# Ride-on four-row onion transplanter for hire fleets

**Who and why**
- Rental firms hire it to onion growers for a few days each. Planting by hand is slow, and the crews are hard to find.
- Drivers change weekly. Units meet stones, mud and careless handling, and each customer's beds differ.

**Volume and cost**
- 150 units a year
- Works cost: €12,000 at most

**The job**
- One operator (80 kg) rides, steers and reloads, with 40 kg of seedling trays aboard.
- Four rows a pass, 250 mm apart; eight rows a bed, out and back, evenly interleaved on 1,450 mm track
- Plant spacing: 100, 120 and 150 mm, each within 5 mm
- Planting depth: 50 mm, adjustable by at least 10 mm either way
- At least 18,000 plants an hour while planting at 120 mm
- 100 m of bed without restocking, at every spacing
- Eight-hour days in season

**Must fit**
- Trays: 448 cells, 14 across by 32 along, 620 × 315 × 25 mm, with feed slots along both edges
- Wheel track: 1,400 to 1,600 mm in steps of 50 mm, reset by one person with a jack and hand tools
- Film-covered beds 150 to 250 mm high; holes in the film at most 80 mm long
- One furrow may lie 100 mm lower than the other.
- Raised for turning, the planting parts clear a 250 mm bed by 100 mm.

**Limits**
- Length: 3.5 m
- Width: 3.0 m with trays aboard, for field gates
- Empty mass: 700 kg
- Side slopes up to 10 degrees

**Safety and environment**
- Rain, mud, dust and fertiliser
- Guarding to ISO 4254-1
- The engine starts only with travel and planting disengaged, and stops if the operator falls off.

**Design reasoning**

## What the field asks

I size for the mass limit: 700 + 120 = 820 kg. With 60% of it on the rear axle, a rear wheel carries 2.4 kN; with half on the front axle, a front wheel carries 2.0 kN. I double both for bumps.

Soft furrows may resist with 20% of the weight: 820 × 9.81 × 0.2 = 1,610 N. On 800 mm wheels that is 322 N m each. A wheel slips at about 560 N m.

At 98 mm spacing, 100 m takes 4,080 plants, or 9.1 trays. Two trays in the feeders aren't enough, so the machine carries racks.

## Where things go

| Choice | Taken | Rejected, and why |
|---|---|---|
| Planting unit | Between the axles, operator behind | Behind the rear axle: the unit is 0.94 m long, so the machine grows from 3.1 to about 4.0 m at the same wheelbase |
| Beak path | Two geared arms | One crank: to stand still over the soil at 120 mm spacing its radius must be 120/2π = 19 mm, which lifts only 38 mm |
| Track setting | Right side slides | Both sides slide: the body stays central, and the return pass plants on the first rows |
| Energy | 5 kW petrol engine | Battery: about 1 kW for 8 h is 8 kWh, some €2,400 or a fifth of the cost aim |
| Front wheels | Free-rolling | Driven: a second differential and two more drive legs, against the cost aim |

The body sits 40 mm left of the track's middle. At 1,450 mm track this becomes 65 mm, and the eight rows stand 130 and 120 mm apart.

## A beak that stands still

The first arm is 90 mm long, the second 70 mm, and they turn against each other. The beak's oval is therefore 2 × (90 + 70) = 320 mm high and 2 × (90 − 70) = 40 mm wide. Gears of 28, 24 and 14 teeth, then 14, 14 and 28, keep the beak upright.

At the bottom the beak moves back at 20 mm × 9.6 rad/s = 0.19 m/s while the machine advances at 0.18 m/s. The worst sweep, at 152 mm spacing and 60 mm depth, is about 12 mm.

The planting take-off is geared to the wheels behind the hydrostat, so spacing doesn't change with speed. One wheel turn covers 2,513 mm and makes 10 × 30/13 = 23.1 output turns. Selector ratios of 2.25, 2.75 and 3.5 with a 30:12 chain give 98, 120 and 152 mm.

## From tray to beak

A tray row has 14 cells and each feeder serves two beaks, so one feed cycle lasts seven strokes. Fourteen pins push the row out, a swinging comb lays it on two cross belts, and each belt moves one 20 mm pocket a stroke. Plants then drop through a funnel into the beak.

Two rollers on the film work a hydraulic valve that holds the unit's height. Three holes, 15.4 mm apart along the rollers' arms, set the depth in steps of 15.4 × sin 41° = 10 mm.

## Torque and force on each axis

| Axis | Needed | Available |
|---|---|---|
| Travel, at the axle gearbox | 2 × 322 × 13/30 = 279 N m | 400 N m |
| Planting take-off | Four beaks at 5.6 N m × 2.5 = 56 N m, feeders and belts not counted (estimate, to be tested) | 90 N m, slip clutch |
| Lift | 177 kg × 9.81 × 0.399 m = 693 N m | 100 bar on a 40 mm piston, 102 mm lever at worst: 1,280 N m |
| Levelling | 177 kg, taken as 60 mm off the pivot: 104 N m | 1,500 N × 0.144 m at the worse end = 216 N m |
| Tray feed, held | 3.3 kg on the chute, 37 mm radius: 1.1 N m | 3 N m drag brake |
| Steering, standing | 2 × 68 N m at the kingpins, or 222 N at the hand wheel's rim | The driver's two hands; to be tested |
| Rack, 10° slope | 13 trays, 150 mm off the post: 12 N m | About 32 N m with 120 N on the clamp lever |

The front wheel stands 170 mm outside its 40 mm kingpin: 4.0 kN × 170 mm / 6,283 mm³ = 108 MPa. The outer rear bearing sits 29 mm from the wheel's plane, which keeps its 30 mm axle at 4.8 kN × 29 / 2,651 = 53 MPa. A side push of 0.5 kN at the ground adds 0.5 kN × 520 / 6,283 = 41 MPa to the kingpin and 0.5 kN × 400 / 2,651 = 75 MPa to the axle. The 34 mm front stub axle is worse off where it enters the kingpin: (4.0 kN × 145 + 0.5 kN × 325) / 3,859 = 192 MPa. Its S355 yields at about 345 MPa, but fatigue at that weld has to be worked out before release.

## Materials and processes at 150 a year

| Pieces | Material | Process |
|---|---|---|
| Frame, legs, racks | S235; S355 where loads are high, as in links, leg plates, front outrigger and rack posts | Laser-cut plate, sawn tube, turned bosses, welded |
| Hood, deck, feeder cheeks | ASA | Thermoformed, routed |
| Sheet guards, chutes, shelves | DC01 | Laser-cut, folded, coated |
| Shafts and axles | C45, S355, 42CrMo4, hardened shaft steel | Turned or sawn, cross-drilled |
| Planter gears | 16MnCr5 | Hobbed, case-hardened |
| Planter cases | 6061-T6 | Milled |
| Jaws | Stainless 304 | Laser-cut, folded |
| Tyres | Natural rubber | Moulded round the rims |
| Fuel tank | HDPE | Rotational moulding |

The cost aim rules out dies and injection tools for large covers. Thermoforming asks for 3° of draft and openings that a router can reach. Welded frames scatter, so bushes have end play, shims take up the unit's width, and a double universal joint takes up the sliding side's play.

Solid tyres can't puncture on hire.

Engine, hydrostat, gearboxes, cylinder, valve, chains, bearings and switches are bought.

## Resetting the track

The right wheels and the side drive sit on one weldment with two outriggers. It slides 200 mm and is pinned every 50 mm; 280 mm stays in the sleeves at the widest setting. Hexagon shafts slide in their gearboxes, so the drive stays connected. The tie rod is pinned in the same steps.

## Cables and hoses

The loom leaves the board behind the operator's panel and runs in hangers along the left rail. The rear two hangers hold it outboard of the raised press wheels. Leads to the unit have slack at the lift pivots. The differential lock's cable has a loop for the widest track. The stop circuit bypasses the board and earths the ignition.

## Assembly and service

1. Weld and coat the frame.
2. Fit the left legs, lift, transmission and cross shafts.
3. Slide in the right side, then fit steering, engine, belt and tank.
4. Build and time the planting unit on a bench, then slide it into the hitch.
5. Add station, racks, deck and hood.

The chain cases have half lids that come off with the shafts in place. Every chain has a tensioning rider in a slot.

## Check against the brief

The model that follows still lacks six changes named below: the seat and platform switches, the left beak guard, the stronger axle gearbox, beaks that give way, wider depth steps and more room above the raised press wheels. All six hold up its release.

| Target | Verdict |
|---|---|
| €12,000 | Not costed, so a priced parts list is still needed; petrol power, free front wheels, bought drives and no large dies serve it |
| 150 a year | Met by the choice of processes |
| Operator and 40 kg of trays | Room is there: 40 kg is about 11 trays, and the racks have 26 places; strength in use to be tested |
| Four rows; eight interleaved | Met: 130 and 120 mm apart at 1,450 mm track |
| Spacing | Not shown: 98, 120, 152 mm without wheel slip, but 4% of it puts 98 below 95 mm; slip has to be measured and the ratios set to it |
| Depth | Only just met on paper: 40, 50, 60 mm. Scatter can undo it, so the holes must stand about 18 mm apart |
| 18,000 plants an hour | Met by gearing: 91.7 strokes a minute × 60 × 4 rows = 22,000 |
| 100 m run | Met: 11 trays give 121 m at 98 mm |
| Eight-hour days | To be tested; the tank holds only about 3 litres, so it needs refilling during the day |
| Tray fit | Met; the chute is 3 mm wider |
| Track steps | Met; one-person reset to be tested |
| Beds 150 to 250 mm high | The lift's travel covers them, 300 mm up and 50 mm down from a 150 mm bed; the right side guard hangs down to 262 mm, or lower where its furrow lies lower, so its clearance at a high bed's shoulder is to be tested, and the left one's too once it is fitted; the buyer must give the shoulder's shape, and the guards be set to it |
| Film holes | To be tested; open jaws plus sweep give about 65 mm |
| Furrows 100 mm apart in height | Met: needs 4.1°, has 5° |
| 100 mm clearance | Met: 149 mm level, about 115 mm at full tilt |
| Length, width | Met: 3.1 m; 2.72 m with both racks swung out at the widest track |
| 700 kg | Met by estimate: 600 kg, to be weighed |
| 10° side slope | Rack clamp met; stability to be tested |
| Weather | To be tested |
| ISO 4254-1 | Missed in part: the main drives have covers, but the beaks have a side guard only on the right. The left rail needs one too, clear of the loom and the raised unit. The loom reaches 43 mm outside that rail, so the guard can't lie flush with it; how to hang it further out, and still get the drag link in above it, has to be worked out. The rest is to be assessed |
| Engine stops if the operator falls off | Missed if the lanyard is left off; met by circuit while it is worn: its switch earths the ignition. Seat and platform need switches that earth it too once neither carries the driver. How the platform, bolted flat to its tubes, is to feel his weight has to be worked out; whether bumps trip the switches is to be tested |
| Engine starts only when disengaged | Met by circuit: neutral and clutch switches block the electric starter, and the engine has no other. A recoil starter under the hood would get round them, so a plain fan cover takes its place; a flat battery needs jump leads |

Weak spots that stay open:

- Plugs aren't gripped between tray and beak. Their drop and turn in the funnel are untried with real plants, and the funnel's shape must be proved on them.
- If both rear wheels slip at once, the axle gearbox sees 2 × 560 × 13/30 = 485 N m against its 400. Its overhung seat is to be tested at that torque. The brake acts through this gearbox and would be lost with it, so one rated for at least 600 N m, nearly a quarter above this estimate, must take its place, at some cost in weight and money. Built alike, a box half as strong again is about 14% larger: 6 mm more on each side of its shaft, where the chain case leaves 5 mm. A slimmer make, or a shaft line further inboard, has to be worked out.
- The slip clutch protects a beak that jams at mid-stroke. One held fore and aft at the bottom can see 36 N m / 0.02 m = 1,800 N. As 100 N press its holder's hexagon with 90 MPa, this would wreck it: a beak that gives way has to be worked out.
- Free front wheels limit traction in wet furrows, and steering at a standstill is heavy. If trials find it too heavy, the steering needs a slower gear.
- At 1,400 mm track the rows stand 80 and 170 mm apart. The two widest settings suit only one pass a bed.
- Fully raised and tilted, the outer press wheel passes about 3 mm under the left rail, an estimate to be tested. Welding scatter can use that up, so the gap must grow.

design.py (build123d, millimetres) builds the pieces and their assembly, and ends with product, the parts list, where each made piece names the folder of its shop programs. Its other words: bodies: what moves as one, the first standing still; joins: how the copies of a body hold; joints: a tree, each at 0 in the pose drawn; stops: copies that meet at the end of a range; loops: pins that close a linkage; couples: gears, screws, belts and cables; followers: pushed along until they touch; rolls: how it runs on the floor; springs: their two ends; cables: drawn only; order: each copy with the way it comes from, and how far; show: about six seconds of the product at work; along: threaded on before the wire is fixed; bends: pressed aside as the other moves; carries: the load of its use; yearly: how many are made in a year; spec: the ratings, loads, sizes and flows of such a product; drives: what moves each axis; tools: tool points with their payload. Part 1 of 7:

FILE: design.py
"""Ride-on four-row onion transplanter. X forward, Y left, Z up; origin on the furrow floor, under the rear axle and the planting unit's middle."""
import math
from collections import defaultdict
from contextlib import contextmanager
from functools import cache

from build123d import *


UP, DOWN, FORE, AFT, LEFT, RIGHT = (0, 0, 1), (0, 0, -1), (1, 0, 0), (-1, 0, 0), (0, 1, 0), (0, -1, 0)
SIDES = {-1: "right", 1: "left"}

# Running gear
WHEELBASE, TRACK, UNIT_OFFSET = 1500, 1400, 40  # the body sits left of the track's middle, so the return pass plants between the rows
TRACK_SETTING, TRACK_STEP = 200, 50  # the right side slides out on its outriggers and is pinned
# Eight rows in two passes stand 80 and 170, 130 and 120, or 180 and 70 apart in the first three holes; the last two are for four rows in one pass.
FRONT_R, REAR_R = 325, 400
RIGHT_Y, LEFT_Y = -UNIT_OFFSET - TRACK / 2, -UNIT_OFFSET + TRACK / 2
FLOAT = 20  # the bed, 150 above the furrow, lifts press wheels and sensor rollers so far off the lower stops on which they are drawn, to the middle of their travel
EDGE = 0.5  # lead-in chamfer of turned pieces
HEX_PLAY = 0.03  # of a broached hexagon on its shaft
BAR_PLAY = 0.2  # of bought hexagon bores, ordered to C11, on bright bar EN 10278 h11

# Standard parts
HEXAGONS = {3: (5.5, 2, 2.4, 4), 5: (8, 3.5, 4.7, 6.2), 6: (10, 4, 5.2, 7), 8: (13, 5.3, 6.8, 9.2), 10: (16, 6.4, 8.4, 11.4), 12: (18, 7.5, 10.8, 14)}  # across flats, head, nut, nut with insert
WASHERS = {5: (10, 5.3, 1), 6: (12, 6.4, 1.6), 8: (16, 8.4, 1.6), 10: (20, 10.5, 2)}
BEARINGS = {6002: (15, 32, 9, 20.4), 6004: (20, 42, 12, 27), 6205: (25, 52, 15, 33.6), 6206: (30, 62, 16, 40.3)}  # bore, outside, width, over the inner ring
CIRCLIPS = {8: (7.6, 0.9), 10: (9.6, 1.1), 12: (11.5, 1.1), 15: (14.3, 1.1), 20: (19, 1.3), 25: (23.9, 1.3), 30: (28.6, 1.6), 35: (33, 1.6), 50: (47, 2.1)}  # DIN 471 grooves
CHAINS = {"06B": (9.525, 6.35, 5.72, 8.2, 12), "08B": (12.7, 8.51, 7.75, 11.8, 15), "10B": (15.875, 10.16, 9.65, 14.7, 18)}  # ISO 606: pitch, roller, inner width, plate height, width
FLANGE_T = 1.5  # of the plastic bushes
FOLLOWER_R, FOLLOWER_W, FOLLOWER_GRIP = 8, 11, 9  # KR16 cam follower: the first 8 mm of its stud are plain
RIDER_D, RIDER_L, RIDER_TRAVEL = 18, (26, 43), 35  # every chain is tensioned by a rider in a slot, drawn at the start of its travel

# Hood: ribs fan out from a hidden spine to the crown line, and fall to a crease on each side
HOOD_CROWN = [(1250, 1042), (1460, 1041), (1670, 1023), (1830, 991), (1940, 936), (2000, 845), (2021, 740), (2030, 620)]
HOOD_SPINE = [(1250, 600), (1600, 580), (1830, 500)]
HOOD_FALL = [42, 42, 42, 42, 43, 44, 46, 49, 53, 59, 68, 79, 89, 95, 97, 95]
HOOD_HALF, HOOD_Z, HOOD_REAR, HOOD_WALL, HOOD_EDGE, DRAFT = 206, 695, 1322, 3.2, 8, 3
HOOD_BACK = [(1262, 650), (1384, 1060)]  # slanted rear wall
HOOD_WINDOW = [(1432, 816), (1533, 950), (1700, 936), (1836, 903), (1884, 858), (1890, 718), (1700, 718), (1572, 816)]
HOOD_SILL = [(1290, 680), (1290, 798), (1556, 798), (1733, 680)]  # cut away where the deck steps up
VENT = [(1388, 806), (1516, 984), (1706, 968), (1842, 916), (1901, 862), (1916, 706), (1710, 706), (1560, 806)]
VENT_SCREWS = [(1412, 818), (1541, 968), (1700, 954), (1895, 842), (1904, 720)]
NOSE_X, LAMP_Z, LAMP_D = 2056, 830, 84
NOSE = [(160, -30), (154, 88, 24), (68, 94, 16), (60, 196, 56)]  # chin and lamp nacelle: half outline at the face, from HOOD_Z up
NOSE_ROOT, NOSE_DEPTH = [(196, -30), (188, 112, 26), (128, 120, 16), (62, 280, 60)], 165
NOSE_SCREWS = [(-125, 40), (125, 40)]
FILLER_X, FILLER_W, HOOD_SLOT = 1470, 124, (1580, -62, 1602, 62)
PANEL_AT, PANEL_SLOPE, PANEL_SIZE = (1672, 0, 1015), 7.5, (96, 140)  # the sunk panel ahead of the slot

# Deck
DECK_STEPS = [(1100, 795), (1552, 795, 40), (1702, 695, 40), (2200, 695)]
DECK_PLAN = [(1185, 400, 30), (1990, 400, 130), (2062, 190, 130)]
DECK_SKIRT = [(1150, 620), (1150, 752), (1370, 752), (1392, 771), (1428, 771), (1442, 706), (1690, 620)]  # trimmed away below this line
DECK_FOOT, DECK_WALL, DECK_GAP = 640, 3.2, 190
TREAD_Y, TREAD_H, TREAD_R = [232, 266, 300, 334, 368], 5, 11
TREADS = [((1235, 795), 0, 3), ((1576, 779), -math.degrees(math.atan(2 / 3)), 2), ((1730, 695), 0, 2)]  # start, slope, studs in a line
TREAD_L, TREAD_PITCH = 44, 70
DECK_SLOTS = [1452, 1480, 1508]
DECK_SCREWS = [(1300, 795), (1800, 695)]
DECK_SCREW_Y = [249, 351]

# Feeder covers, in side view
CHEEK = [(344, 825, 8), (372, 1033, 8), (426, 1058, 8), (622, 897, 60), (711, 896, 90), (807, 859, 8), (788, 828, 8)]
CHEEK_DEPTH, CHEEK_WALL, CHEEK_GAP = 16, 2.6, 0.3
CHEEK_SCREWS = [(428, 1012), (480, 930), (740, 855)]
APRON = [(698, 895), (772, 871), (803, 838)]  # it stays outside the 292 mm circle on which the carrier swings the leaves' tips
LEAF_ROD, DIVIDER_WAY, DIVIDER_L = (110, 20), 148, 95

# Wheels
RIM_D, RIM_WALL, TYRE_W, LUG_H, TYRE_H = 27, 4, 70, 22, 29
FRONT_LUGS, REAR_LUGS, FRONT_SPOKES, REAR_SPOKES, SPOKE_D = 21, 24, 3, 4, 22

# Frame. Sizes named _IN are measured inward from a wheel's middle plane
RAIL_Z, RAIL_W, RAIL_H, RAIL_WALL, RAIL_TOP = 670, 40, 60, 5, 700
RIGHT_RAIL_Y, LEFT_RAIL_Y, RAIL_END = RIGHT_Y + 223, LEFT_Y - 175, 1460
REAR_BEAM_X, REAR_BEAM, FRONT_BEAM_Z, FRONT_BEAM, BEAM_WALL = -130, 70, 600, 60, 4
SLEEVE_END, OUTRIGGER_END, CLAMP_YS, TRACK_PIN_Y, TRACK_STOP_Y = -380, 100, (-350, -130), -280, -180  # 280 stay in the sleeve at the widest track
OUTRIGGER_RISE = 0.9  # the clamp screws lift each outrigger against its sleeve's roof
KINGPIN_IN, FRONT_PLATE_IN, REAR_PLATE_IN, LEG_T = 170, 195, 68, 8
LEG_Z, LEG_L, KINGPIN_D = 520, 250, 40
FRONT_PLATE = [(1190, 700), (1465, 700, 0), (1465, 765), (1535, 765), (1535, 525), (1462, 525), (1410, 625, 30), (1190, 612)]
GUARD_HANGER = [(572, 700), (618, 700), (606, 520, 40), (665, 352, 20), (745, 352), (745, 300), (610, 262), (535, 345), (560, 600, 60)]
GUARD_PLATE = [(600, 520), (760, 585, 80), (865, 590, 15), (870, 700), (1100, 700), (1095, 560, 80), (1050, 492), (880, 505, 80), (750, 525, 80), (605, 470)]
GUARD_WINDOWS = [[(925, 632), (1058, 632), (1045, 545)], [(790, 556), (880, 566), (990, 532), (885, 535)]]
GUARD_T, GUARD_BAR = 8, [(670, 0, 326), (1000, 0, 326), (1085, 0, 385)]

# Travel drive
DRIVE_X, DRIVE_Z, SHAFT_Y = 1410, 750, RIGHT_Y + KINGPIN_IN
BOX_HALF, SEAT_T = 42, 8
BOX_BOLTS = [(x, y) for x in (-28, 28) for y in (-28, 12)]
FINAL_TEETH, AXLE_RATIO, TRAVEL_RATIO = (13, 30), 10, 21  # the last with the hydrostat at planting speed
SPACING_RATIOS, SELECTOR_AT, SELECTOR_STEP = (2.25, 2.75, 3.5), (1338, 0, 675), 25  # output turns to one of the take-off: plants 98, 120 or 152 apart, at any speed
UNIVERSAL_Y, UNIVERSAL_L, UNIVERSAL_PIN = 102, 128, 16
CASE_R, CASE_DEPTH, CHAIN_IN, HUB_IN, HUB_L, STUB_IN = (62, 110), 44, 106, 14, 62, 130
LID_BOLTS = [(68.5, 610), (48, 316)]  # of each half lid, clear of gearbox and rails
CASE_BOLTS = [(s * x, z) for s in SIDES for x, z in LID_BOLTS]
AXLE_BORE, AXLE_PLAY = 25, 0.15  # across the flats of the axle sprocket; the play comes off the axle
AXLE_HEX, SHAFT_KEY = (AXLE_BORE - AXLE_PLAY, HUB_IN + HUB_L - 0.5, CHAIN_IN + 10), (8, 11, 70, 110)  # a slipping wheel (560 N m) loads hexagon and key with 170 MPa at most, the 30 mm stub with 150
SHAFT_COVER = (310, 1330)

# Steering
TRACK_ARM, ARM_SPLAY, ARM_Z, ROD_END_L, TIE_COLLAR = 120, 10, 368, 43, 788
SECTOR_AT, SECTOR_Z, SECTOR_ARM, SECTOR_WAY, STEER_RANGE = (-70, 250), 707, 263, 225, (-15.5, 18.5)
STEER_MODULE, STEER_TEETH, STEER_BACKLASH = 3, (17, 163), 0.3
COLUMN_Z, WHEEL_Z, WHEEL_R = 740, 1030, 140
STEERING_CLAMP_Z, TIE_PIN = 930, 44  # the clamp keeps the course while trays are loaded; the pin's place along the tie collar
GUARD_X, GUARD_YS, GUARD_Z, GUARD_SCREWS = (-331, -100), (-12, 256), (697, 741), (-255, -180)  # over the steering gears
SHAFT_GUARD_Y, SHAFT_GUARD_SCREWS = (-60, 472, 533), [(40, 10), (40, 480)]  # its ends, and between them the notch for the drag link

# Engine bay
CRADLE_Y, CRADLE_Z, CRADLE_END, FLOOR_Z = 140, 590, 2040, 615
ENGINE_AT, CRANK_H, MOUNT_H = (1735, 120), 106, 20  # the shaft's flange, in plan
ENGINE_FEET = [(x, y) for x in (-96, 66) for y in (-37, -117)]
INPUT_AT, BELT_Y, PULLEYS = (1440, 835), 150, (100, 170)  # pitch diameters; a cogged XPA belt carries about 7 kW on them
TENSIONER_AT, TENSIONER_Y, TENSIONER_ARM, IDLER_D = (1572, 642), 76, 80, 60
SHELF_Z, TRANSMISSION_TOP = 640, 880
TRANSMISSION_BOLTS = [(x, y) for x in (1355, 1450) for y in (-38, 38)]
TANK, TANK_WALL = (1390, 1530, -140, 100, 883, 992), 4
TANK_PLAY = 1.3  # to each flange of its tray, for the scatter of a roto-moulding; the strap holds it down
TANK_BOLTS = [(1378, -30), (1378, 30)]
BATTERY = (1836, 1922, -90, 90, FLOOR_Z, FLOOR_Z + 160)
VALVE_AT, EXHAUST_AT = (1580, -72), (1715, 902)  # in plan; in side view
SILENCER, SILENCER_GAP = (-70, 30, -95, -5, 241, 301), 13  # on the engine, 135 ahead of the tank; the cooling air blows through the gap under its guard
SPOOL_Y = 13  # the valve's hand spool lies to the left, its sensor spool to the right
TAP_AT, SHIELD_GAP, NECK_D, NECK_H = (1496, -106), 13, 64, 36

# Lift
LINK_L, LIFT, LINK_SPACING, CHEEK_Y, LINK_T = 399, 300, 180, 70, 12  # the links leave their chain 2 mm of slack
LIFT_FALL = 8  # degrees below the working height: the unit follows a bed that falls by 50
LINK_ANGLE = math.degrees(math.asin(LIFT / 2 / LINK_L))
HITCH_X, LINE_Z = DRIVE_X - math.sqrt(LINK_L ** 2 - LIFT ** 2 / 4), DRIVE_Z - LIFT / 2
CRANK_ARM, CROSS_TUBE, CYLINDER_L = 120, (150, 30), 280  # the cross tube along and below the lower link
CYLINDER_STROKE, PISTON_L = 105, 32  # the ends of the stroke are the lift's stops
LIFT_CHAIN_Y, LIFT_TEETH, ROLL_Z, LEVEL_RANGE = 110, 15, 555, 5
CHAIN_GUARD_GAP, CHAIN_GUARD_BOLTS = 43, [(120, 0), (280, 0)]  # beside and along the upper link
TRUNNION = (906, 986)
ACTUATOR_AT, ACTUATOR_Y, ACTUATOR_L, FORK_H = (925, 715), -98, 180, 20
ACTUATOR_ROD, ACTUATOR_TRAVEL = 110, (13.5, 14.5)  # travel in and out from level: the end switches keep the raised press wheels off the rails
CROSS_BOX_FOOT, CABLE_PORTS = 85, [(1440, 665), (1405, 665)]  # the cables of clutch and brake pass the lift tower

BEARER_Y, HANGER_W = (240, 318), RAIL_W + 5  # deck bearers and loom hangers
HANGERS = [(200, HANGER_W), (480, HANGER_W), (760, 0), (1040, 0)]  # along the left rail and outward from it: the rear two hold the loom clear of the raised press wheels

# Bumper and marker
BUMPER, BUMPER_Z = [(1875, -414), (2000, -414), (2076, -192), (2076, 192), (2000, 414), (1875, 414)], 667
MARKER_AT, MARKER_LEAN, MARKER_L = (1945, 605), 15, 600

LID_IN, LINK_Y = REAR_PLATE_IN + LEG_T + CASE_DEPTH, CHEEK_Y + 8.3 + FLANGE_T

# Planting unit. Sizes named _S are measured sideways from the middle of a feeder
BEAM_AT, UNIT_BEAM, UNIT_HALF, FEEDER_Y, WALL_S, WALL_T = (869, 490), 50, 420, 250, 170, 4
LINE_AT, PLANTER_AT, PLANTER_TEETH, ROW_S = (850, LINE_Z), (700, 400), (30, 12), 125

# Rotary planters: two gear cases turn against each other and keep the beak upright
MODULE, BACKLASH, FIRST_TRAIN, SECOND_TRAIN, GEAR_W = 2, 0.15, (28, 24, 14), (14, 14, 28), 10
FIRST_IDLER, FIRST_ARM, SECOND_IDLER, SECOND_ARM, ARM_ANGLE = 52, 90, 28, 70, 50
HANGER_S, SUN_S, FIRST_CASE_S, SECOND_CASE_S, POCKET = 14, 33, (26, 32, 56), (57, 62, 87), 12  # lid, joint face, back
SUN_SCREWS, FIRST_SCREWS, SECOND_SCREWS, CAM_SCREWS = [(20, 0), (-10, 17.3), (-10, -17.3)], [(-30, 30), (-30, -30), (62, 32), (62, -32)], [(-24, 0), (84, 35.5), (84, -35.5)], [(-20, 0), (20, 0)]
HOLDER_S, LEVER_S, BEAK_X, BEAK_TOP, BEAK_L, BEAK_MOUTH, JAW_SWING = 92, 98.5, -105, 20, 160, 30, 6.5
JAW_PIVOTS, JAW_CAM = {1: (BEAK_X + 38, 35), -1: (BEAK_X - 38, 35)}, (34, 42, 80)  # the follower's radius shut and open, and its direction
JAW_SPRING = (40, 57)  # fitted length, height

# Press wheels and the two rollers that sense the bed
PRESS_PIVOT, PRESS_AXLE, PRESS_PEG, STOP_RADIUS, PRESS_RANGE, CAMBER = (470, 360), (-140, -110 - FLOAT), (35, -15), 60, 15, 15
SENSOR_PIVOT, SENSOR_ROLLER, SENSOR_W, SENSOR_RANGE = (1000, 330), (-120, -130 - FLOAT), 64, 20
SENSOR_PLAY = 0.8  # each side of each arm on its pin: the welded brackets stand up to 1.5 off their span
SENSOR_Y = FEEDER_Y - ROW_S + SENSOR_W / 2 - 12  # two narrow rollers run ahead of the inner beaks, between the rows of the first pass
DEPTH_STEP, SENSOR_TIE, SENSOR_EYE, SENSOR_ANCHOR = (9.6, 12), (-44, -55), (-13, 76), (70, 76)  # the rollers' three holes plant 38, 50 or 62 deep

# Tray feeders. (n, u): square to the chute's floor, and up along it from the row of push pins
CHUTE_AT, CHUTE_LEAN, CHUTE_HALF, CHUTE_U, CHUTE_BAR_U = (504, 818), 28, 160.5, (-15, 500), 152.5
TRAY, CELLS = (620, 315, 25), (32, 14)
CELL_PITCH = (TRAY[0] / CELLS[0], 20)  # butted trays keep the pitch, so the next tray indexes the last rows of the one before
TRAY_RETURN, RETURN_SCREWS = [(-105, -107), (-300, -107, 90), (-300, 200)], [(-118, -92), (-138, -72)]
FEED_AT, PIN_WHEEL_R, PIN_WHEEL_S, BRAKE_S = (-36.3, 62), (35, 41), 145.3, 40  # a twelfth of a turn feeds one row
STAR_TEETH, STAR_R, STAR_TURN, FINGER_R, FINGER_Y, FINGER_TURN = 12, (55, 70.9), 2.4, 66, 26, 167
CAM_AT, PUSH_STROKE, PUSH_BASE, PUSH_BAR, GUIDE_S = (-150, 0), 35, 42, (-86, -61), 146
PUSH_SPRING_D, PUSH_WIRE, PUSH_COILS, PUSH_FREE = 19, 1.4, 9, 70  # 12 to 39 N, and 710 MPa at most; shot-peened, for a million strokes and more
CARRIER_AT, COMB_N, COMB_U, CARRIER_LEVER, CARRIER_SWING, CARRIER_WAY, SPRING_WAY = (-88, -48), 34, -46, 60, 34, 232, 11
CAM_TEETH, JACK_TEETH, JACK_WAY, JACK_CHAIN_Y, CAM_GEAR_Y = (35, 49), (15, 30), 284, -60.5, 63.3  # one cycle to seven strokes of the planters
CAM_GEAR_W, CAM_GEAR_L, CAM_GEAR_PIN = 16, 28, 22  # case-hardened: 425 MPa at the root when the clutch slips
SHIM_T = 1.5  # packs of 0 to 3 mm take up the length of the weldment
FEEDER_BOLTS, GUIDE_SCREWS, COMB_SCREWS = [(400, 808), (760, 808)], [(-8, 205), (-8, 235)], (-120, 0, 120)
STRIPPER_AT, STRIPPER_LEAN, STRIPPER_BOLT = (578, 773), 10, (-26, 15)  # the tongues' tips
GEAR_GUARD_X, GEAR_GUARD_Z, GEAR_GUARD_SCREWS = 293, (601, 822), [(347, 700), (347, 795)]
SHIELD_AT, SHIELD_LEAN, SHIELD_L, SHIELD_BOLTS = (802, 826), 25, 160, [(75, 33), (135, 33)]  # bolts: down along it, and behind it
DETENT_X, DETENT_SCREWS = 75.8, (-56, -46)  # from the feed shaft

# Cross belts
ROLLER_Z, ROLLER_D, ROLLER_S, ROLLER_X, BELT_TEETH, BELT_GEAR_TEETH, BELT_PIN_X = 696, 18.25, (16, 136), (540, 750), (15, 18), 16, 778
ROLLER_TEETH, BELT_PITCH, BELT_W, BELT_T, CLEAT = 12, 5, 200, 1, (5, 2)  # T5 belts with a pocket for each plug: a third of a turn, one pocket, to each stroke
ROLLER_BODY = (ROLLER_X[0] + FLANGE_T + 0.2, ROLLER_X[1] - FLANGE_T - 0.2)
RIDER_LUG = (752, 112, (568, 612))  # its face, and its slot

# Drop funnels: the stem lands on the front wall's edge, and the heavier plug swings down and leads the plant into the beak
FUNNEL_AT, FUNNEL_LEAN, FUNNEL_MOUTH, FUNNEL_THROAT, FUNNEL_DEPTH = (600, 707), 14, (39, 42), (104, 20), 35  # mouth and throat: down its back, and half width

# Seedling racks: where the arm leaves the frame, where the post stands, the way it points, and the (tier, side) that are loaded
RACKS = {-1: ((-190, -640), (-420, -685), -87, [(2, 1), (3, 1), (3, -1)]), 1: ((-190, 473), (-250, 700), 15, [(tier, s) for tier in (1, 2, 3) for s in (-1, 1)])}
RACK_ARM_Z, RACK_ARM_L, RACK_Z, RACK_TOP, RACK_SPAN = 760, 235, 790, 1911, 295
TIERS, TIER_Z, TIER_PITCH, SHELF_Y, SHELF_X, SHELF_LIP, SHELF_T = 6, 915, 168, 160, (-110, 460), 14, 1.5
SHELF_HALF, SPARE_Y = 40, TRAY[1] / 2 + 18  # a whole tray lies each side of the post, between it and the keeper's upturned end

# Operator's station
SEAT_X = -880  # leaves 300 to stand in behind the hand wheel
STATION_Y, STATION_TUBE = 200, [(REAR_BEAM_X, 0, RAIL_Z - REAR_BEAM / 2 - 8), (REAR_BEAM_X, 0, 378), (SEAT_X, 0, 378), (SEAT_X, 0, 700)]
PLATFORM_X, PLATFORM_BOLTS, SEAT_BOLTS = (-760, -230), (-700, -290), [(x, y) for x in (-30, 30) for y in (-80, 80)]
PLATFORM_RIBS = (-610, -470, -330)
BRAKE_AT, BRAKE_Y, BRAKE_WAY, BRAKE_RANGE, BRAKE_BOLTS = (-270, 640), -STATION_Y - 25, 155, 40, [(-20, -55), (50, -55)]
PANEL_X, COVER_Y, COVER_TOP, COVER_FRONT, COVER_SCREWS = -175, (-520, -20), 860, 40, (-330, -70)
SWITCH_Z, SWITCHES = 815, {"Stop button": -70, "Lanyard switch": -130, "Key switch": -185, "Level switch": -240, "Light switch": -295}
BOARD, BOARD_AT, BOARD_HOLES = (120, 80), (-400, 790), [(x, y) for x in (-55, 55) for y in (-35, 35)]
PLUGS = {"battery": (-46, 32), "key and stop": (-32, 32), "lamp": (-18, 32), "levelling": (-4, 32), "starter solenoid": (14, 32), "key start": (32, 32),
         "neutral": (48, 20), "clutch out": (48, 6), "right tray end": (-20, -33), "left tray end": (-6, -33), "low oil": (9, -33)}  # on the board
LEVER_Z, QUADRANT_Y, LEVERS, LEVER_RANGE = 850, 183, {"speed": (1, 35, 270), "lift": (-1, 145, 190)}, 12  # side, direction, length


# -------------------- shapes that recur --------------------
def polar(r, angle, about=(0, 0)):
    return (about[0] + r * math.cos(math.radians(angle)), about[1] + r * math.sin(math.radians(angle)))


def heading(a, b):
    return math.degrees(math.atan2(b[1] - a[1], b[0] - a[0]))


def outline(points, r=0):
    """A polygon through (x, y) or (x, y, corner radius)."""
    with BuildSketch() as sketch:
        turn = sum(a[0] * b[1] - b[0] * a[1] for a, b in zip(points, [*points[1:], points[0]]))
        Polygon(*[p[:2] for p in (points if turn > 0 else points[::-1])], align=None)
        for p in points:
            if radius := (p[2] if len(p) > 2 else r):
                fillet(sketch.vertices().sort_by_distance((*p[:2], 0))[0], radius)
    return sketch.sketch


def rect(x0, y0, x1, y1, r=0):
    return outline([(x0, y0), (x1, y0), (x1, y1), (x0, y1)], r)


def mirrored(half, axis=0):
    """Corner points, followed by their mirror images with that coordinate turned round."""
    return [*half, *[tuple(-v if k == axis else v for k, v in enumerate(p)) for p in half[::-1] if p[axis]]]


def disc(d, at=(0, 0)):
    with BuildSketch() as sketch:
        with Locations(at):
            Circle(d / 2)
    return sketch.sketch


def lobes(*circles):
    """A lever's outline: circles (x, y, r), each joined to the next by their tangents."""
    with BuildSketch() as sketch:
        for a, b in zip(circles, circles[1:]):
            way, spread = heading(a, b), math.degrees(math.acos((a[2] - b[2]) / math.dist(a[:2], b[:2])))
            with BuildLine():
                back = ThreePointArc(*[polar(a[2], way + k, a) for k in (spread, 180, -spread)])
                front = ThreePointArc(*[polar(b[2], way + k, b) for k in (-spread, 0, spread)])
                Line(back @ 1, front @ 0)
                Line(front @ 1, back @ 0)
            make_face()
    return sketch.sketch


def plate(t, shape, holes=(), windows=()):
    """A flat piece from z = 0 to t, with holes (x, y, d)."""
    with BuildPart() as part:
        with BuildSketch():
            add(shape)
            for window in windows:
                add(window, mode=Mode.SUBTRACT)
            for x, y, d in holes:
                with Locations((x, y)):
                    Circle(d / 2, mode=Mode.SUBTRACT)
        extrude(amount=t)
    return part.part


def drilled(blank, holes):
    """Holes (mouth, direction, d, depth)."""
    with BuildPart() as part:
        add(blank)
        for mouth, way, d, depth in holes:
            with Locations(Plane(mouth, z_dir=way)):
                Cylinder(d / 2, depth, align=(Align.CENTER, Align.CENTER, Align.MIN), mode=Mode.SUBTRACT)
    return part.part


def across(z, d, span, angle=0):
    """A cross hole through the z axis."""
    return ((*polar(span / 2, angle), z), (*polar(-1, angle), 0), d, span)


def box_tube(w, h, wall, length):
    with BuildPart() as part:
        with BuildSketch():
            RectangleRounded(w, h, 2 * wall)
            RectangleRounded(w - 2 * wall, h - 2 * wall, wall, mode=Mode.SUBTRACT)
        extrude(amount=length)
    return part.part


def ring(d, bore, length, z=0):
    with BuildPart() as part:
        with BuildSketch(Plane.XY.offset(z)):
            Circle(d / 2)
            if bore:
                Circle(bore / 2, mode=Mode.SUBTRACT)
        extrude(amount=length)
    return part.part


def revolved(points):
    """A piece turned about z, from its half section (r, z)."""
    with BuildPart() as part:
        with BuildSketch(Plane.XZ):
            add(outline(points))
        revolve(axis=Axis.Z)
    return part.part


def turned(steps, bore=0, z=0, edge=EDGE):
    """Steps (d, length) from z upward, round a bore (one d, or steps); both ends have lead-in chamfers."""
    def contour(rows, way):
        points, at = [], z
        for d, length in rows:
            points += [(d / 2, at), (d / 2, at + length)]
            at += length
        (r0, z0), (r1, z1) = points[0], points[-1]
        return [*([(r0 - way * edge, z0), (r0, z0 + edge)] if r0 else [(0, z0)]), *points[1:-1], *([(r1, z1 - edge), (r1 - way * edge, z1)] if r1 else [(0, z1)])]
    return revolved(contour(steps, 1) + contour(bore if isinstance(bore, list) else [(bore, sum(s[1] for s in steps))], -1)[::-1])


def folded(t, path, length, r=None):
    """Sheet folded along z. path is one face of it in the XY plane, the metal lies to its left; a third number is that bend's inside radius."""
    ways = [heading(a, b) for a, b in zip(path, path[1:])]
    near, far = [], []
    for p, before, after in zip(path, [ways[0], *ways], [*ways, ways[-1]]):
        turn, inside = (after - before + 180) % 360 - 180, p[2] if len(p) > 2 else r or t
        near.append((*p[:2], turn and inside + t * (turn > 0)))
        far.append((*polar(t / math.cos(math.radians(turn / 2)), before + turn / 2 + 90, p), turn and inside + t * (turn < 0)))
    return plate(length, outline(near + far[::-1]))


def flanged(t, base, flanges, r=None):
    """A flat base with flanges (a, b, angle, height or outline) bent up along its edges a to b, taken anticlockwise."""
    r = r or t
    with BuildPart() as part:
        add(base)
        for a, b, angle, shape in flanges:
            along = Vector(*b) - Vector(*a)
            out = Vector(along.Y, -along.X).normalized()
            hinge = Axis((*b, t + r), -along)
            with BuildSketch(Plane((*b, t), x_dir=-along, z_dir=out)):
                Rectangle(along.length, t, align=Align.MIN)
            revolve(axis=hinge, revolution_arc=angle)
            with BuildSketch(Plane(Vertex(*b, 0).rotate(hinge, angle).center(), x_dir=-along, z_dir=Vector(0, 0, 1).rotate(Axis((0, 0, 0), -along), angle))):
                add(outline(shape) if isinstance(shape, list) else rect(0, 0, along.length, shape))
            extrude(amount=t)
    return part.part


def bent(d, wall, path, r):
    """Rod (wall 0), tube or, with d = (w, h), flat bar or box tube, bent through the corner points of path."""
    with BuildPart() as part:
        with BuildLine() as line:
            FilletPolyline(*path, radius=r)
        first, second = Vector(path[1]) - Vector(path[0]), Vector(path[2]) - Vector(path[1])
        with BuildSketch(Plane(Vector(path[0]), x_dir=first.cross(second).cross(first), z_dir=first)):
            if isinstance(d, tuple) and not wall:
                Rectangle(*d)
            elif isinstance(d, tuple):
                RectangleRounded(*d, 2 * wall)
                RectangleRounded(d[0] - 2 * wall, d[1] - 2 * wall, wall, mode=Mode.SUBTRACT)
            else:
                Circle(d / 2)
                if wall:
                    Circle(d / 2 - wall, mode=Mode.SUBTRACT)
        sweep(path=line.wire())
    return part.part


def block(x0, x1, y0, y1, z0, z1, r=0):
    with BuildPart() as part:
        with BuildSketch(Plane.XY.offset(z0)):
            add(rect(x0, y0, x1, y1, r))
        extrude(amount=z1 - z0)
    return part.part


def combined(solids, less=()):
    with BuildPart() as part:
        for solid in solids:
            add(solid)
        for solid in less:
            add(solid, mode=Mode.SUBTRACT)
    return part.part


def other_hand(piece, about=Plane.XY):
    with BuildPart() as part:
        add(piece)
        mirror(about=about, mode=Mode.REPLACE)
    return part.part


def at_x(x, y, z, way=1, turn=0):
    """The piece's z along way * X; its x along Y."""
    return Plane((x, y, z), x_dir=(0, 1, 0), z_dir=(way, 0, 0)).location * Rot(0, 0, turn)


def at_y(x, y, z, way=1, turn=0):
    """The piece's z along way * Y; its x along X, raised by turn. With way -1 its y points up."""
    return Plane((x, y, z), x_dir=(polar(1, turn)[0], 0, polar(1, turn)[1]), z_dir=(0, way, 0)).location


def at_z(x, y, z, way=1, turn=0):
    return Plane((x, y, z), x_dir=(*polar(1, turn), 0), z_dir=(0, 0, way)).location


def upright(y0, y1, x=0, z=0, turn=0):
    """A plate drawn in side view, standing between y0 and y1."""
    return at_y(x, max(y0, y1), z, -1, turn)


def hexagon(af, length, z=0):
    with BuildPart() as part:
        with BuildSketch(Plane.XY.offset(z)):
            RegularPolygon(af / 2, 6, major_radius=False)
        extrude(amount=length)
    return part.part


def hex_bolt(d, length):
    return combined([hexagon(*HEXAGONS[d][:2]), ring(d, 0, length, -length)])


def button_screw(d, length):
    r, high = {3: 5.7, 4: 7.6, 5: 9.5, 6: 10.5, 8: 14}[d] / 2, 0.55 * d
    return combined([revolved([(0, -length), (d / 2, -length), (d / 2, 0), (r, 0), (r, 0.2 * high), (0.8 * r, 0.6 * high), (0.42 * r, high), (0, high)])], [hexagon(0.6 * d, high, 0.4 * high)])


def sunk_screw(d, length):
    return combined([revolved([(0, -length), (d / 2, -length), (d / 2, -0.62 * d), (1.12 * d, 0), (0, 0)])], [hexagon(0.6 * d, d, -0.4 * d)])


def countersunk(blank, spots, z, d=4):
    with BuildPart() as part:
        add(blank)
        with Locations(*[(x, y, z) for x, y in spots]):
            CounterSinkHole((d + 0.5) / 2, 1.125 * d, counter_sink_angle=90)
    return part.part


def thin_nut(d):
    return combined([hexagon(HEXAGONS[d][0], d / 2)], [ring(d, 0, d / 2)])


def lock_nut(d):
    af, _, high, whole = HEXAGONS[d]
    return combined([hexagon(af, high), ring(0.9 * af, 0, whole)], [ring(d, 0, whole)])


def inner_ring(size):
    return ring(BEARINGS[size][3], BEARINGS[size][0], BEARINGS[size][2])


def outer_ring(size):
    return turned([BEARINGS[size][1:3]], BEARINGS[size][3] + 0.1)


def circlip(d):
    groove, width = CIRCLIPS[d]
    return combined([ring(1.15 * d + 3, groove, width - 0.1, 0.05)], [block(0, d, -0.06 * d, 0.06 * d, 0, width)])


def spring_pin(d, length):
    return ring(d, 0.6 * d, length, -length / 2)


def parallel_key(w, h, length):
    return plate(h, lobes((w / 2, 0, w / 2), (length - w / 2, 0, w / 2)))


def key_seat(floor, z):
    """Where a key lies on the +x side of a shaft along z."""
    return Plane((floor, 0, z), x_dir=(0, 0, 1), z_dir=(1, 0, 0)).location


def keyed(shaft, ways):
    """Keyways (width, floor, from, to)."""
    return combined([shaft], [key_seat(floor, a) * parallel_key(w, w, b - a) for w, floor, a, b in ways])


def bush(bore, d, length):
    return ring(d + 0.04, bore + 0.06, length)


def flanged_bush(bore, d, length):
    """Its flange stands on z = 0."""
    return revolved([(bore / 2 + 0.05, -length), (d / 2 + 0.02, -length), (d / 2 + 0.02, 0), (d / 2 + 3, 0), (d / 2 + 3, FLANGE_T), (bore / 2 + 0.05, FLANGE_T)])


def shaft_seal(bore, d, w):
    return revolved([(bore / 2, 1), (bore / 2 + 1.5, 1), (bore / 2 + 2, w - 2), (d / 2 - 1.5, w - 2), (d / 2 - 1.5, 0), (d / 2, 0), (d / 2, w), (bore / 2 + 0.6, w), (bore / 2, 2)])


def gear_teeth(module, teeth, backlash):
    """Involute teeth of 20 degrees, a tooth centred on x."""
    pitch = module * teeth / 2
    base, tip, root = pitch * math.cos(math.radians(20)), pitch + module, pitch - 1.25 * module
    involute = lambda r: math.tan(a := math.acos(min(base / r, 1))) - a
    half = lambda r: math.degrees((math.pi * module / 2 - backlash) / (2 * pitch) + involute(pitch) - involute(r))
    low, edges = max(base, root + 0.2 * module), []
    for mid in (360 * k / teeth for k in range(teeth)):
        for s in (-1, 1):
            edges.append(Edge.make_line(polar(root, mid + s * half(root)), polar(low, mid + s * half(low))))
            edges.append(Edge.make_three_point_arc(*[polar(r, mid + s * half(r)) for r in (low, 0.6 * low + 0.4 * tip, tip)]))
        edges.append(Edge.make_three_point_arc(*[polar(tip, mid + s * half(tip)) for s in (-1, 0, 1)]))
        edges.append(Edge.make_line(polar(root, mid + half(root)), polar(root, mid + 360 / teeth - half(root))))
    return Face(Wire(edges))


def hobbed(blank, module, teeth, start, end, backlash):
    return combined([blank], [Pos(0, 0, start) * plate(end - start, disc(module * (teeth + 4)), windows=[gear_teeth(module, teeth, backlash)])])


def pitch_radius(size, teeth):
    return CHAINS[size][0] / 2 / math.sin(math.pi / teeth)


def sprocket(size, teeth, bore, hub, length, pin=0, key=0):
    """The teeth are centred on z = 0; the hub ends at z = length, and has a keyway or a cross hole."""
    pitch, roller, inner = CHAINS[size][:3]
    r, step = pitch_radius(size, teeth), 360 / teeth
    with BuildPart() as part:
        with BuildSketch():
            Polygon(*[polar(r + rise * pitch, step * (k + at)) for k in range(teeth) for rise, at in ((-0.1, 0.28), (0.22, 0.44), (0.22, 0.56), (-0.1, 0.72))], align=None)
            with PolarLocations(r, teeth):
                Circle(0.505 * roller, mode=Mode.SUBTRACT)
        extrude(amount=inner / 2 - 0.1, both=True)
        add(ring(hub, 0, length))
        Hole(bore / 2)
        if key:
            add(block(0, bore / 2 + 0.42 * key + 0.2, -key / 2, key / 2, -inner, length), mode=Mode.SUBTRACT)
    return drilled(part.part, [across(length - 6, pin, hub + 1)] * bool(pin))


def roller_chain(size, n1, n2, centres):
    """Closed round sprockets at the origin and at x = centres; its plates are drawn as two bands."""
    pitch, roller, inner, high, wide = CHAINS[size]
    r1, r2 = pitch_radius(size, n1), pitch_radius(size, n2)
    spread, run = math.degrees(math.acos((r1 - r2) / centres)), math.sqrt(centres ** 2 - (r1 - r2) ** 2)
    clear = lambda r: math.sqrt(r * (0.44 * pitch + roller)) + roller / 2
    with BuildPart() as part:
        for half, start in ((high / 2, inner / 2 + 1), (0.9, inner / 2)):  # the plates, and the bushes' ends on the pitch line
            with BuildSketch(Plane.XY.offset(start), Plane.XY.offset(-wide / 2)):
                add(lobes((0, 0, r1 + half), (centres, 0, r2 + half)))
                add(lobes((0, 0, r1 - half), (centres, 0, r2 - half)), mode=Mode.SUBTRACT)
            extrude(amount=wide / 2 - start)
        with BuildSketch():
            with Locations(*[polar(k * pitch, s * (spread - 90), polar(r1, s * spread)) for s in (-1, 1) for k in range(int(run / pitch)) if clear(r1) < k * pitch < run - clear(r2)]):
                Circle(roller / 2)
        extrude(amount=inner / 2 + 1, both=True)
    return part.part


def rider_slot(size, teeth, a, b, along, side=1):
    """Where a rider touches a chain's run, so far along from the sprocket at a and to the left (1) or right of the way to b; and where its slot ends."""
    r1, r2 = [pitch_radius(size, n) for n in teeth]
    out = heading(a, b) + side * math.degrees(math.acos((r1 - r2) / math.dist(a, b)))
    at = polar(along, out - side * 90, polar(r1 + CHAINS[size][3] / 2 + RIDER_D / 2 + 0.1, out, a))
    return at, polar(-RIDER_TRAVEL, out, at)


def bolt_slot(ends):
    return lobes(*[(*at, 4.3) for at in ends])


def leg_rider():
    return rider_slot("10B", FINAL_TEETH, (0, DRIVE_Z), (0, REAR_R), 90)


def lift_rider():
    return rider_slot("08B", (LIFT_TEETH, LIFT_TEETH), (0, 0), (LINK_L, 0), LINK_L / 2)


def planter_rider():
    return rider_slot("06B", PLANTER_TEETH, LINE_AT, PLANTER_AT, 100)


def feeder_rider():
    return rider_slot("06B", JACK_TEETH, LINE_AT, jack_at(), 370)


def belt_rider(s):
    """Its height under a belt chain, on the lug's upright slot."""
    end = (s * FEEDER_Y + ROLLER_S[0], ROLLER_Z)
    (y0, z0), (y1, z1) = [rider_slot("06B", BELT_TEETH, (0, ROLL_Z), end, along, -s)[0] for along in (0, 100)]
    return z0 + (z1 - z0) * (s * RIDER_LUG[1] - y0) / (y1 - y0)


def chain_rider(length):
    deep = min(21, length - 7)
    return turned([(RIDER_D, length)], [(8, deep), (0, length - deep)])


def cam_outline(lifts):
    """A disc cam for a KR16 follower whose centre passes (angle, radius), with harmonic rises between."""
    def point(a, b, u):
        r = a[1] + (b[1] - a[1]) * (1 - math.cos(math.pi * u)) / 2
        slope = (b[1] - a[1]) * math.pi / 2 * math.sin(math.pi * u) / math.radians(b[0] - a[0])
        angle = a[0] + (b[0] - a[0]) * u
        return polar(-FOLLOWER_R, angle - math.degrees(math.atan2(slope, r)), polar(r, angle))
    with BuildSketch() as sketch:
        with BuildLine():
            for a, b in zip(lifts, [*lifts[1:], (lifts[0][0] + 360, lifts[0][1])]):
                arcs = 1 if a[1] == b[1] else 4
                for k in range(arcs):
                    ThreePointArc(*[point(a, b, (k + u) / arcs) for u in (0, 0.5, 1)])
        make_face()
    return sketch.sketch


def arc_slot(r, start, end, width, about=(0, 0)):
    with BuildSketch() as sketch:
        SlotArc(Edge.make_three_point_arc(*[polar(r, a, about) for a in (start, (start + end) / 2, end)]), width)
    return sketch.sketch


def between(a, b):
    """A piece along its z, from a toward b."""
    return Plane(Vector(a), z_dir=Vector(b) - Vector(a)).location


def hood_half(z):
    return HOOD_HALF - (z - HOOD_Z) * math.tan(math.radians(DRAFT))


def hood_side(s):
    """The hood's flat side; x and y on it are those of the side view, and its z points to the right."""
    return Pos(0, s * HOOD_HALF, HOOD_Z) * Rot(90 + s * DRAFT, 0, 0) * Pos(0, -HOOD_Z)


def nose_face(depth=0):
    return Pos(NOSE_X, 0, HOOD_Z) * Rot(0, -DRAFT, 0) * at_x(-depth, 0, 0)


def lamp_place(depth):
    return nose_face(depth) * Pos(0, LAMP_Z - HOOD_Z)


def trim_plane(s, y, z):
    """Square to the router while a shell lies on its other, drafted side."""
    return Plane(Pos(0, s * y, z) * Rot(-s * DRAFT, 0, 0) * at_y(0, 0, 0, s))


def nose_body(wall):
    """The chin and the lamp nacelle as a solid, or the room inside a wall."""
    def rib(depth, inset, swell=0, ahead=0):
        half = []
        for face, root, mitre in zip(NOSE, NOSE_ROOT, ((1, 1), (0.95, 0.92, 1), (0.86, 0.92, -1), (0.86, 1, 1))):
            slopes = [(b - a) / NOSE_DEPTH for a, b in zip(face, root)]
            half.append(tuple(a + slope * depth + way * (swell - inset * math.hypot(1, slope)) for a, slope, way in zip(face, slopes, mitre)))
        return nose_face(depth - ahead) * outline(mirrored(half)).face()
    edge = [rib(HOOD_EDGE, HOOD_EDGE, *[(HOOD_EDGE - wall) * f(math.radians(a)) for f in (math.sin, math.cos)]) for a in (0, 25, 50, 75)]
    with BuildPart(mode=Mode.PRIVATE) as nose:
        loft(edge)
        loft([edge[-1], rib(NOSE_DEPTH, wall)], ruled=True)
    return nose.part


def sunk_panel(wall):
    """What the panel takes out of the hood's crown, or of the room under it; its flanks rise by one in two."""
    with BuildPart(mode=Mode.PRIVATE) as panel:
        for rise in (0, 20):
            grow = 2 * rise + wall * math.tan(math.atan(0.5) / 2)
            with BuildSketch(Plane(Pos(PANEL_AT) * Rot(0, PANEL_SLOPE, 0)).offset(rise - wall)):
                RectangleRounded(*[size + 2 * grow for size in PANEL_SIZE], 12 + grow)
        loft(ruled=True)
    return panel.part


@cache
def hood_body(wall):
    """The hood as a solid, or the room inside a wall."""
    with BuildPart() as body:
        ribs = []
        crown_line, spine_line = [Edge.make_spline([(x, 0, z) for x, z in line]) for line in (HOOD_CROWN, HOOD_SPINE)]
        for k, fall in enumerate(HOOD_FALL):
            at = k / (len(HOOD_FALL) - 1)
            crown, spine, out = crown_line @ at, spine_line @ at, (crown_line @ at - spine_line @ at).normalized()
            half, foot = hood_half((crown - out * fall).Z), Vector(0, hood_half(spine.Z) - wall, 0)
            arch = []
            for u in (-1, -0.92, -0.8, -0.6, -0.3, 0, 0.3, 0.6, 0.8, 0.92, 1):
                u *= 1 - wall / half
                thick = wall * math.hypot(1 / out.cross(crown_line % at).length, 1.05 * fall / half * (0.9 * u + 4.9 * u ** 7))
                arch.append(crown - out * (fall * (0.45 * u ** 2 + 0.55 * u ** 8) + thick) + Vector(0, half * u, 0))
            corners = [arch[-1], spine + foot, spine - foot, arch[0]]
            ribs.append(Face(Wire([Edge.make_spline(arch, parameters=[0, 0.08, 0.2, 0.4, 0.7, 1, 1.3, 1.6, 1.8, 1.92, 2]), *[Edge.make_line(a, b) for a, b in zip(corners, corners[1:])]])))
        loft(ribs)
        add(nose_body(wall))
        add(sunk_panel(wall), mode=Mode.SUBTRACT)
        (x0, z0), (x1, z1) = HOOD_BACK
        split(bisect_by=Plane((x0, 0, z0), z_dir=(z1 - z0, 0, x0 - x1)).offset(wall))
        back = next(face for face in body.faces().filter_by(GeomType.PLANE) if face.normal_at().get_angle(Vector(z0 - z1, 0, x1 - x0)) < 1)
        fillet([edge for edge in back.edges() if edge.center().Z > HOOD_Z], HOOD_EDGE - wall)
        split(bisect_by=Plane.XY.offset(HOOD_Z - 4 * wall))
    return body.part


def capsule(r, length):
    with BuildPart() as part:
        with BuildSketch(Plane.XZ):
            add(lobes((0, 0, r), (0, length, r)))
            split(bisect_by=Plane.YZ)
        revolve(axis=Axis.Z)
    return part.part


@cache
def deck_body(wall):
    """The deck as a solid, or the room inside a wall."""
    def steps(rise):
        radii = (0, 1, -1, 0)
        shift = rise * math.tan(math.radians(-heading(*DECK_STEPS[1:3]) / 2))
        return outline([(p[0] + shift, p[1] + rise, k and p[2] + k * rise) for p, k in zip(DECK_STEPS, radii)] + [(DECK_STEPS[-1][0], 500), (DECK_STEPS[0][0], 500)])
    with BuildPart() as body:
        for z in (DECK_FOOT - 4 * wall, 820):
            with BuildSketch(Plane.XY.offset(z)):
                add(outline(mirrored(DECK_PLAN, 1)))
                offset(amount=(DECK_STEPS[-1][1] - z) * math.tan(math.radians(DRAFT)) - wall)
        loft(ruled=True)
        with BuildSketch(Plane.XZ):
            add(steps(-wall))
        extrude(amount=500, both=True, mode=Mode.INTERSECT)
        tops = [face for face in body.faces() if face.normal_at().Z > 0.5]
        fillet([edge for edge in body.edges() if sum(edge in face.edges() for face in tops) == 1], 9 - wall)
        for (x, z), slope, count in TREADS:
            r = TREAD_R - wall
            with Locations(*[at_y(x, y, z, -1, slope) * at_x(k * TREAD_PITCH, TREAD_H - TREAD_R, 0, 1, 180) for k in range(count) for y in TREAD_Y + [-y for y in TREAD_Y]]):
                add(capsule(r, TREAD_L))
    return body.part


def cheek_body(wall, hand):
    """A feeder cheek as a solid, or the room inside a wall; its face lies on z = 0 and looks up."""
    with BuildPart() as body:
        for z in (CHEEK_GAP - CHEEK_DEPTH - 4 * wall, -wall):
            with BuildSketch(Plane.XY.offset(z)):
                add(outline([(x, hand * y, r) for x, y, r in CHEEK]))
                offset(amount=0.5 - z * math.tan(math.radians(DRAFT)) - wall)
        loft(ruled=True)
        fillet(body.faces().sort_by(Axis.Z)[-1].edges(), 6 - wall)
    return body.part


def rim_radius(r):
    return r - LUG_H - TYRE_H + 1


def rim(r, wall=0):
    with BuildPart() as part:
        with BuildSketch(Plane.XZ):
            with Locations((rim_radius(r), 0)):
                Circle(RIM_D / 2)
                if wall:
                    Circle(RIM_D / 2 - wall, mode=Mode.SUBTRACT)
        revolve(axis=Axis.Z)
    return part.part


def tyre(r, lugs, with_rim=False):
    """A solid paddy tyre with cross lugs, vulcanised round its tube rim."""
    base = r - LUG_H
    with BuildPart() as part:
        with BuildSketch(Plane.XZ):
            add(outline(mirrored([(base - TYRE_H, 21, 6), (base, TYRE_W / 2 - 5, 9)], 1)))
            with Locations((rim_radius(r), 0)):
                Circle(RIM_D / 2, mode=Mode.ADD if with_rim else Mode.SUBTRACT)
        revolve(axis=Axis.Z)
        with BuildPart(mode=Mode.PRIVATE) as lug:
            for height, long, wide in ((base - 10, 32, 50), (base + 4, 19, TYRE_W), (r, 9, TYRE_W - 10)):
                with BuildSketch(Plane.YZ.offset(height)):
                    Rectangle(long, wide)
            loft(ruled=True)
        with PolarLocations(0, lugs, 180 / lugs):
            add(lug.part)
    return part.part


def wheel_y(s, inward=0):
    return (LEFT_Y if s > 0 else RIGHT_Y) - s * inward


def track_steps():
    return range(0, TRACK_SETTING + 1, TRACK_STEP)


def stop_thread():
    return [((0, -FRONT_BEAM / 2, TRACK_STOP_Y - SLEEVE_END), LEFT, 8, BEAM_WALL)]


def stop_slot():
    """Width, start and end of the slot in the front outrigger's roof."""
    return 8.6, OUTRIGGER_END - TRACK_STOP_Y - TRACK_SETTING - 4.1, OUTRIGGER_END - TRACK_STOP_Y + 4.1


def sleeve_beam(size, plate_in):
    clamp_holes = [((0, size / 2, y - SLEEVE_END), RIGHT, 13, 6) for y in CLAMP_YS]
    pin_hole = ((size, -OUTRIGGER_RISE, TRACK_PIN_Y - SLEEVE_END), AFT, 12.2, 2 * size)
    return drilled(box_tube(size, size, BEAM_WALL, wheel_y(1, plate_in + LEG_T) - SLEEVE_END), [*clamp_holes, pin_hole])


def sliding_beam(size, plate_in):
    return drilled(box_tube(size, size, 5, OUTRIGGER_END - wheel_y(-1, plate_in + LEG_T)), [across(OUTRIGGER_END - TRACK_PIN_Y - out, 12.5, size + 2) for out in track_steps()])


def lock_pin(d, grip):
    """Its handle stands on z = 0; the balls at its tip are left off."""
    return turned([(d - 0.05, grip + 7), (d + 8, 4), (d + 2, 14), (d + 14, 7), (d - 2, 4)], z=-grip - 7)


def case_outline(grow=0):
    return lobes((0, DRIVE_Z, CASE_R[0] + grow), (0, REAR_R, CASE_R[1] + grow))


def spoke(r, hub):
    """Its outer end is notched for the rim."""
    reach = rim_radius(r) - hub / 2
    return drilled(ring(SPOKE_D, 0, reach - 9), [across(reach, RIM_D, 30)])


def star(spokes, r, hub):
    return plate(6, outline([p for k in range(spokes) for p in ((*polar(r, 360 * k / spokes - 5), 5), (*polar(r, 360 * k / spokes + 5), 5), (*polar(hub / 2 + 22, 360 * (k + 0.5) / spokes), 60))]), [(0, 0, hub + 0.4)])


def pivot_pin(play):
    """Welded in below z = 0; a bushed plate of 8 mm turns on it 12 further up, with that play to the shoulder and to the circlip."""
    return turned([(20, 10), (30, 12 - play), (20, 8 + FLANGE_T + 2 * play), CIRCLIPS[20], (20, 3.5)], z=-10)


def idler_at():
    return polar(STEER_MODULE * sum(STEER_TEETH) / 2, SECTOR_WAY, SECTOR_AT)


def column_at():
    return polar(STEER_MODULE * STEER_TEETH[0], SECTOR_WAY, idler_at())


def tie_end(s):
    return (*polar(TRACK_ARM, s * ARM_SPLAY, (WHEELBASE, wheel_y(s, KINGPIN_IN))), ARM_Z + 17)


def drag_ends():
    return (SECTOR_AT[0], SECTOR_AT[1] + SECTOR_ARM, SECTOR_Z + 15), (WHEELBASE, wheel_y(1, KINGPIN_IN) + TRACK_ARM, SECTOR_Z + 15)


def box_threads(z=-BOX_HALF):
    return [((x, y, z), (0, 0, 1), 8, 14) for x, y in BOX_BOLTS]


def pulley(pitch, bore):
    """One A-section groove on z = 0; the hub points to -z."""
    top, root = pitch / 2 + 3.3, pitch / 2 - 9
    blank = revolved([(bore / 2, -28), (20, -28), (20, -10), (top, -10), (top, -6.6), (root, -2.4), (root, 2.4), (top, 6.6), (top, 10), (bore / 2, 10)])
    return combined([blank], [block(0, bore / 2 + 2.8, -3, 3, -30, 12)])


def transmission_threads():
    return ([((x, y, SHELF_Z), UP, 10, 25) for x, y in TRANSMISSION_BOLTS] + [((x, y, TRANSMISSION_TOP), DOWN, 8, 20) for x, y in TANK_BOLTS]
            + [((INPUT_AT[0] + x, -55, INPUT_AT[1]), LEFT, 8, 14) for x in (-38, 38)])


def hood_stay(screw_z, knee_z):
    """A strip from the frame up to the inside of the hood's wall."""
    wall = lambda z: (hood_half(z) - HOOD_WALL - 1.1, z)
    return drilled(folded(3, [(CRADLE_Y + 23, CRADLE_Z - 12), (CRADLE_Y + 23, knee_z), wall(screw_z - 20), wall(screw_z + 10)], 20), stay_hole(screw_z))

def stay_hole(screw_z):
    place = hood_side(1) * Pos(0, screw_z, HOOD_WALL)
    return [((place.position.Y, place.position.Z, 10), (*axis_of(place)[1:], 0), 6, 8)]


def hex_ended(shaft, *ends):
    """Hexagons (across flats, from, to) on a shaft."""
    return combined([shaft], [combined([ring(2 * af, 0, end - start, start)], [hexagon(af, end - start, start)]) for af, start, end in ends])


def hex_bored(hub, end, at=(0, 0)):
    """The broached hole for such an end."""
    return combined([hub], [Pos(at) * hexagon(end[0] + HEX_PLAY, 100, -50)])


def tip_d(teeth):
    return MODULE * (teeth + 2)


def spur(teeth, bore, hub, length, pin, wide=GEAR_W):
    """Teeth from z = 0, and a hub with a cross hole."""
    return hobbed(drilled(turned([(tip_d(teeth), wide), (hub, length - wide)], bore + 0.03), [across(length - 6, pin, hub + 1)]), MODULE, teeth, 0, wide, BACKLASH)


def lid_threads(spots, z):
    return [((x, y, z), DOWN, 4, 14) for x, y in spots]


def first_outline():
    return lobes((0, 0, 48), (FIRST_IDLER, 0, 40), (FIRST_ARM, 0, 30))


def second_outline():
    return lobes((0, 0, 30), (SECOND_ARM, 0, 44))


def second_threads():
    return lid_threads(SECOND_SCREWS, 25) + [((SECOND_ARM + x, y, 0), UP, 4, 13) for x, y in CAM_SCREWS]


def press_axle_path():
    return [(*polar(88, 180 + CAMBER), 0), (0, 0, 0), (*polar(88, -CAMBER), 0)]


def press_axle_threads():
    return threads([(end, -Vector(end).normalized(), 12, 16) for end in press_axle_path()[::2]], True)


def rod_threads(d):
    return threads([((0, 0, s * UNIT_HALF), (0, 0, -s), d, 18) for s in SIDES])


def cross_rod(d, thread):
    return turned([(d, 2 * UNIT_HALF)], [(thread, 20), (0, 2 * UNIT_HALF - 40), (thread, 20)], -UNIT_HALF)


def rows():
    return [a * FEEDER_Y + b * ROW_S for a in SIDES for b in SIDES]


def plus(a, b):
    return (a[0] + b[0], a[1] + b[1])


def on_chute(n, u):
    return polar(u, CHUTE_LEAN + 90, polar(n, CHUTE_LEAN, CHUTE_AT))


def jack_at():
    return polar(MODULE * sum(CAM_TEETH) / 2, JACK_WAY, on_chute(*CAM_AT))


def carrier_roller(swing=0):
    return polar(CARRIER_LEVER, CARRIER_WAY - swing, on_chute(*CARRIER_AT))


def belt_bolts():
    return [(ROLLER_X[0] - 16, ROLLER_Z), (ROLLER_X[1] + 16, ROLLER_Z)]


def stripper_bolt():
    return polar(STRIPPER_BOLT[0], 90 + STRIPPER_LEAN, polar(STRIPPER_BOLT[1], STRIPPER_LEAN, STRIPPER_AT))


def shield_bolts():
    return [polar(depth, 180 + SHIELD_LEAN, polar(v, SHIELD_LEAN - 90, SHIELD_AT)) for v, depth in SHIELD_BOLTS]


def wall_holes():
    return [(*on_chute(*CARRIER_AT), 17), (*LINE_AT, 24), *[(*at, 5) for at in return_screws()], *[(x, z, 6.6) for x, z in [*FEEDER_BOLTS, *belt_bolts(), *shield_bolts(), stripper_bolt()]]]


def return_screws():
    return [on_chute(*at) for at in RETURN_SCREWS]


def side_threads():
    return [(*at, 5) for at in CHEEK_SCREWS + [on_chute(*p) for p in GUIDE_SCREWS]]


def pinned_shaft(d, start, end, pins, grooves=()):
    """A shaft with cross holes (z, d, angle), and circlip grooves that begin at the given z and run outward."""
    steps, at = [], start
    for z in grooves:
        z -= CIRCLIPS[d][1] * (z < 0)
        steps, at = [*steps, (d, z - at), CIRCLIPS[d]], z + CIRCLIPS[d][1]
    return drilled(turned([*steps, (d, end - at)], z=start), [across(z, size, d + 1, angle) for z, size, angle in pins])


def return_path():
    n, u = TRAY[2] + 3.3, CHUTE_U[0] - 88
    return [(n, CHUTE_U[1] - 20, 0), (n, u, 0), (TRAY_RETURN[0][0] - 15, u, 0)]


def cells(count, pitch):
    return [(k - (count - 1) / 2) * pitch for k in range(count)]


def seedlings(along, wide, high=140):
    """Rows of leaves, simplified: what two combs have in common."""
    def comb(count, pitch):
        points = [p for k, at in enumerate(cells(count, pitch)) for lean in [(k * 7 % 5 - 2) * 3] for p in ((at - 7, 4), (at + lean - 0.8, high), (at + lean + 0.8, high), (at + 7, 4))]
        return outline([(points[0][0], 0), *points, (points[-1][0], 0)])
    with BuildPart() as part:
        for plane, count, pitch, mode in ((Plane.XZ, along, CELL_PITCH[0], Mode.ADD), (Plane.YZ, wide, CELL_PITCH[1], Mode.INTERSECT)):
            with BuildSketch(plane):
                add(comb(count, pitch))
            extrude(amount=TRAY[0], both=True, mode=mode)
    return part.part


def belt_chain(s):
    return roller_chain("06B", *BELT_TEETH, math.hypot(s * FEEDER_Y + ROLLER_S[0], ROLLER_Z - ROLL_Z))


def roller_profile():
    """Pulley bar for T5 belts, DIN 7721: grooves 3 wide and 1.25 deep."""
    tip, root = ROLLER_D / 2, ROLLER_D / 2 - 1.25
    return [polar(r, 360 * k / ROLLER_TEETH + math.degrees(math.asin(side / r))) for k in range(ROLLER_TEETH) for r, side in ((tip, -1.5), (root, -0.9), (root, 0.9), (tip, 1.5))]


def cover_path():
    return [(COVER_FRONT, 790), (COVER_FRONT, COVER_TOP - 22), (COVER_FRONT - 22, COVER_TOP), (PANEL_X - 1.5, COVER_TOP), (PANEL_X - 1.5, RAIL_Z - 18)]


def hand_lever(name):
    _, way, length = LEVERS[name]
    with BuildSketch() as shape:
        add(lobes((0, -45, 22), (0, 0, 20), (*polar(length - 40, way), 6)))
        add(rect(length - 45, -5, length, 5), rotation=way)
    return plate(5, shape.sketch, [(0, 0, 8.2), (*polar(60, way), 12)], [arc_slot(45, 270 - LEVER_RANGE, 270 + LEVER_RANGE, 12.3)])  # its switch closes only behind the 12 mm window, in the middle position


def seat_threads():
    return [((x, y, 0), UP, 8, 16) for x, y in SEAT_BOLTS]


def panel_switch(front):
    """For the 22.3 mm hole of IEC 60947-5-1; its bezel stands on z = 0."""
    return combined([turned([(20, 22), (22, 14), (29, 3)], z=-36), front])


def rack_loop_path():
    return [(0, -20, TIER_PITCH + 30), (0, -20, 10), (0, 20, 10), (0, 20, TIER_PITCH + 30)]


def keeper_path():
    return [(0, y, z) for y, z in mirrored([(-SPARE_Y - TRAY[1] / 2 - 4, 36), (-SPARE_Y - TRAY[1] / 2 - 4, -2.5)])]
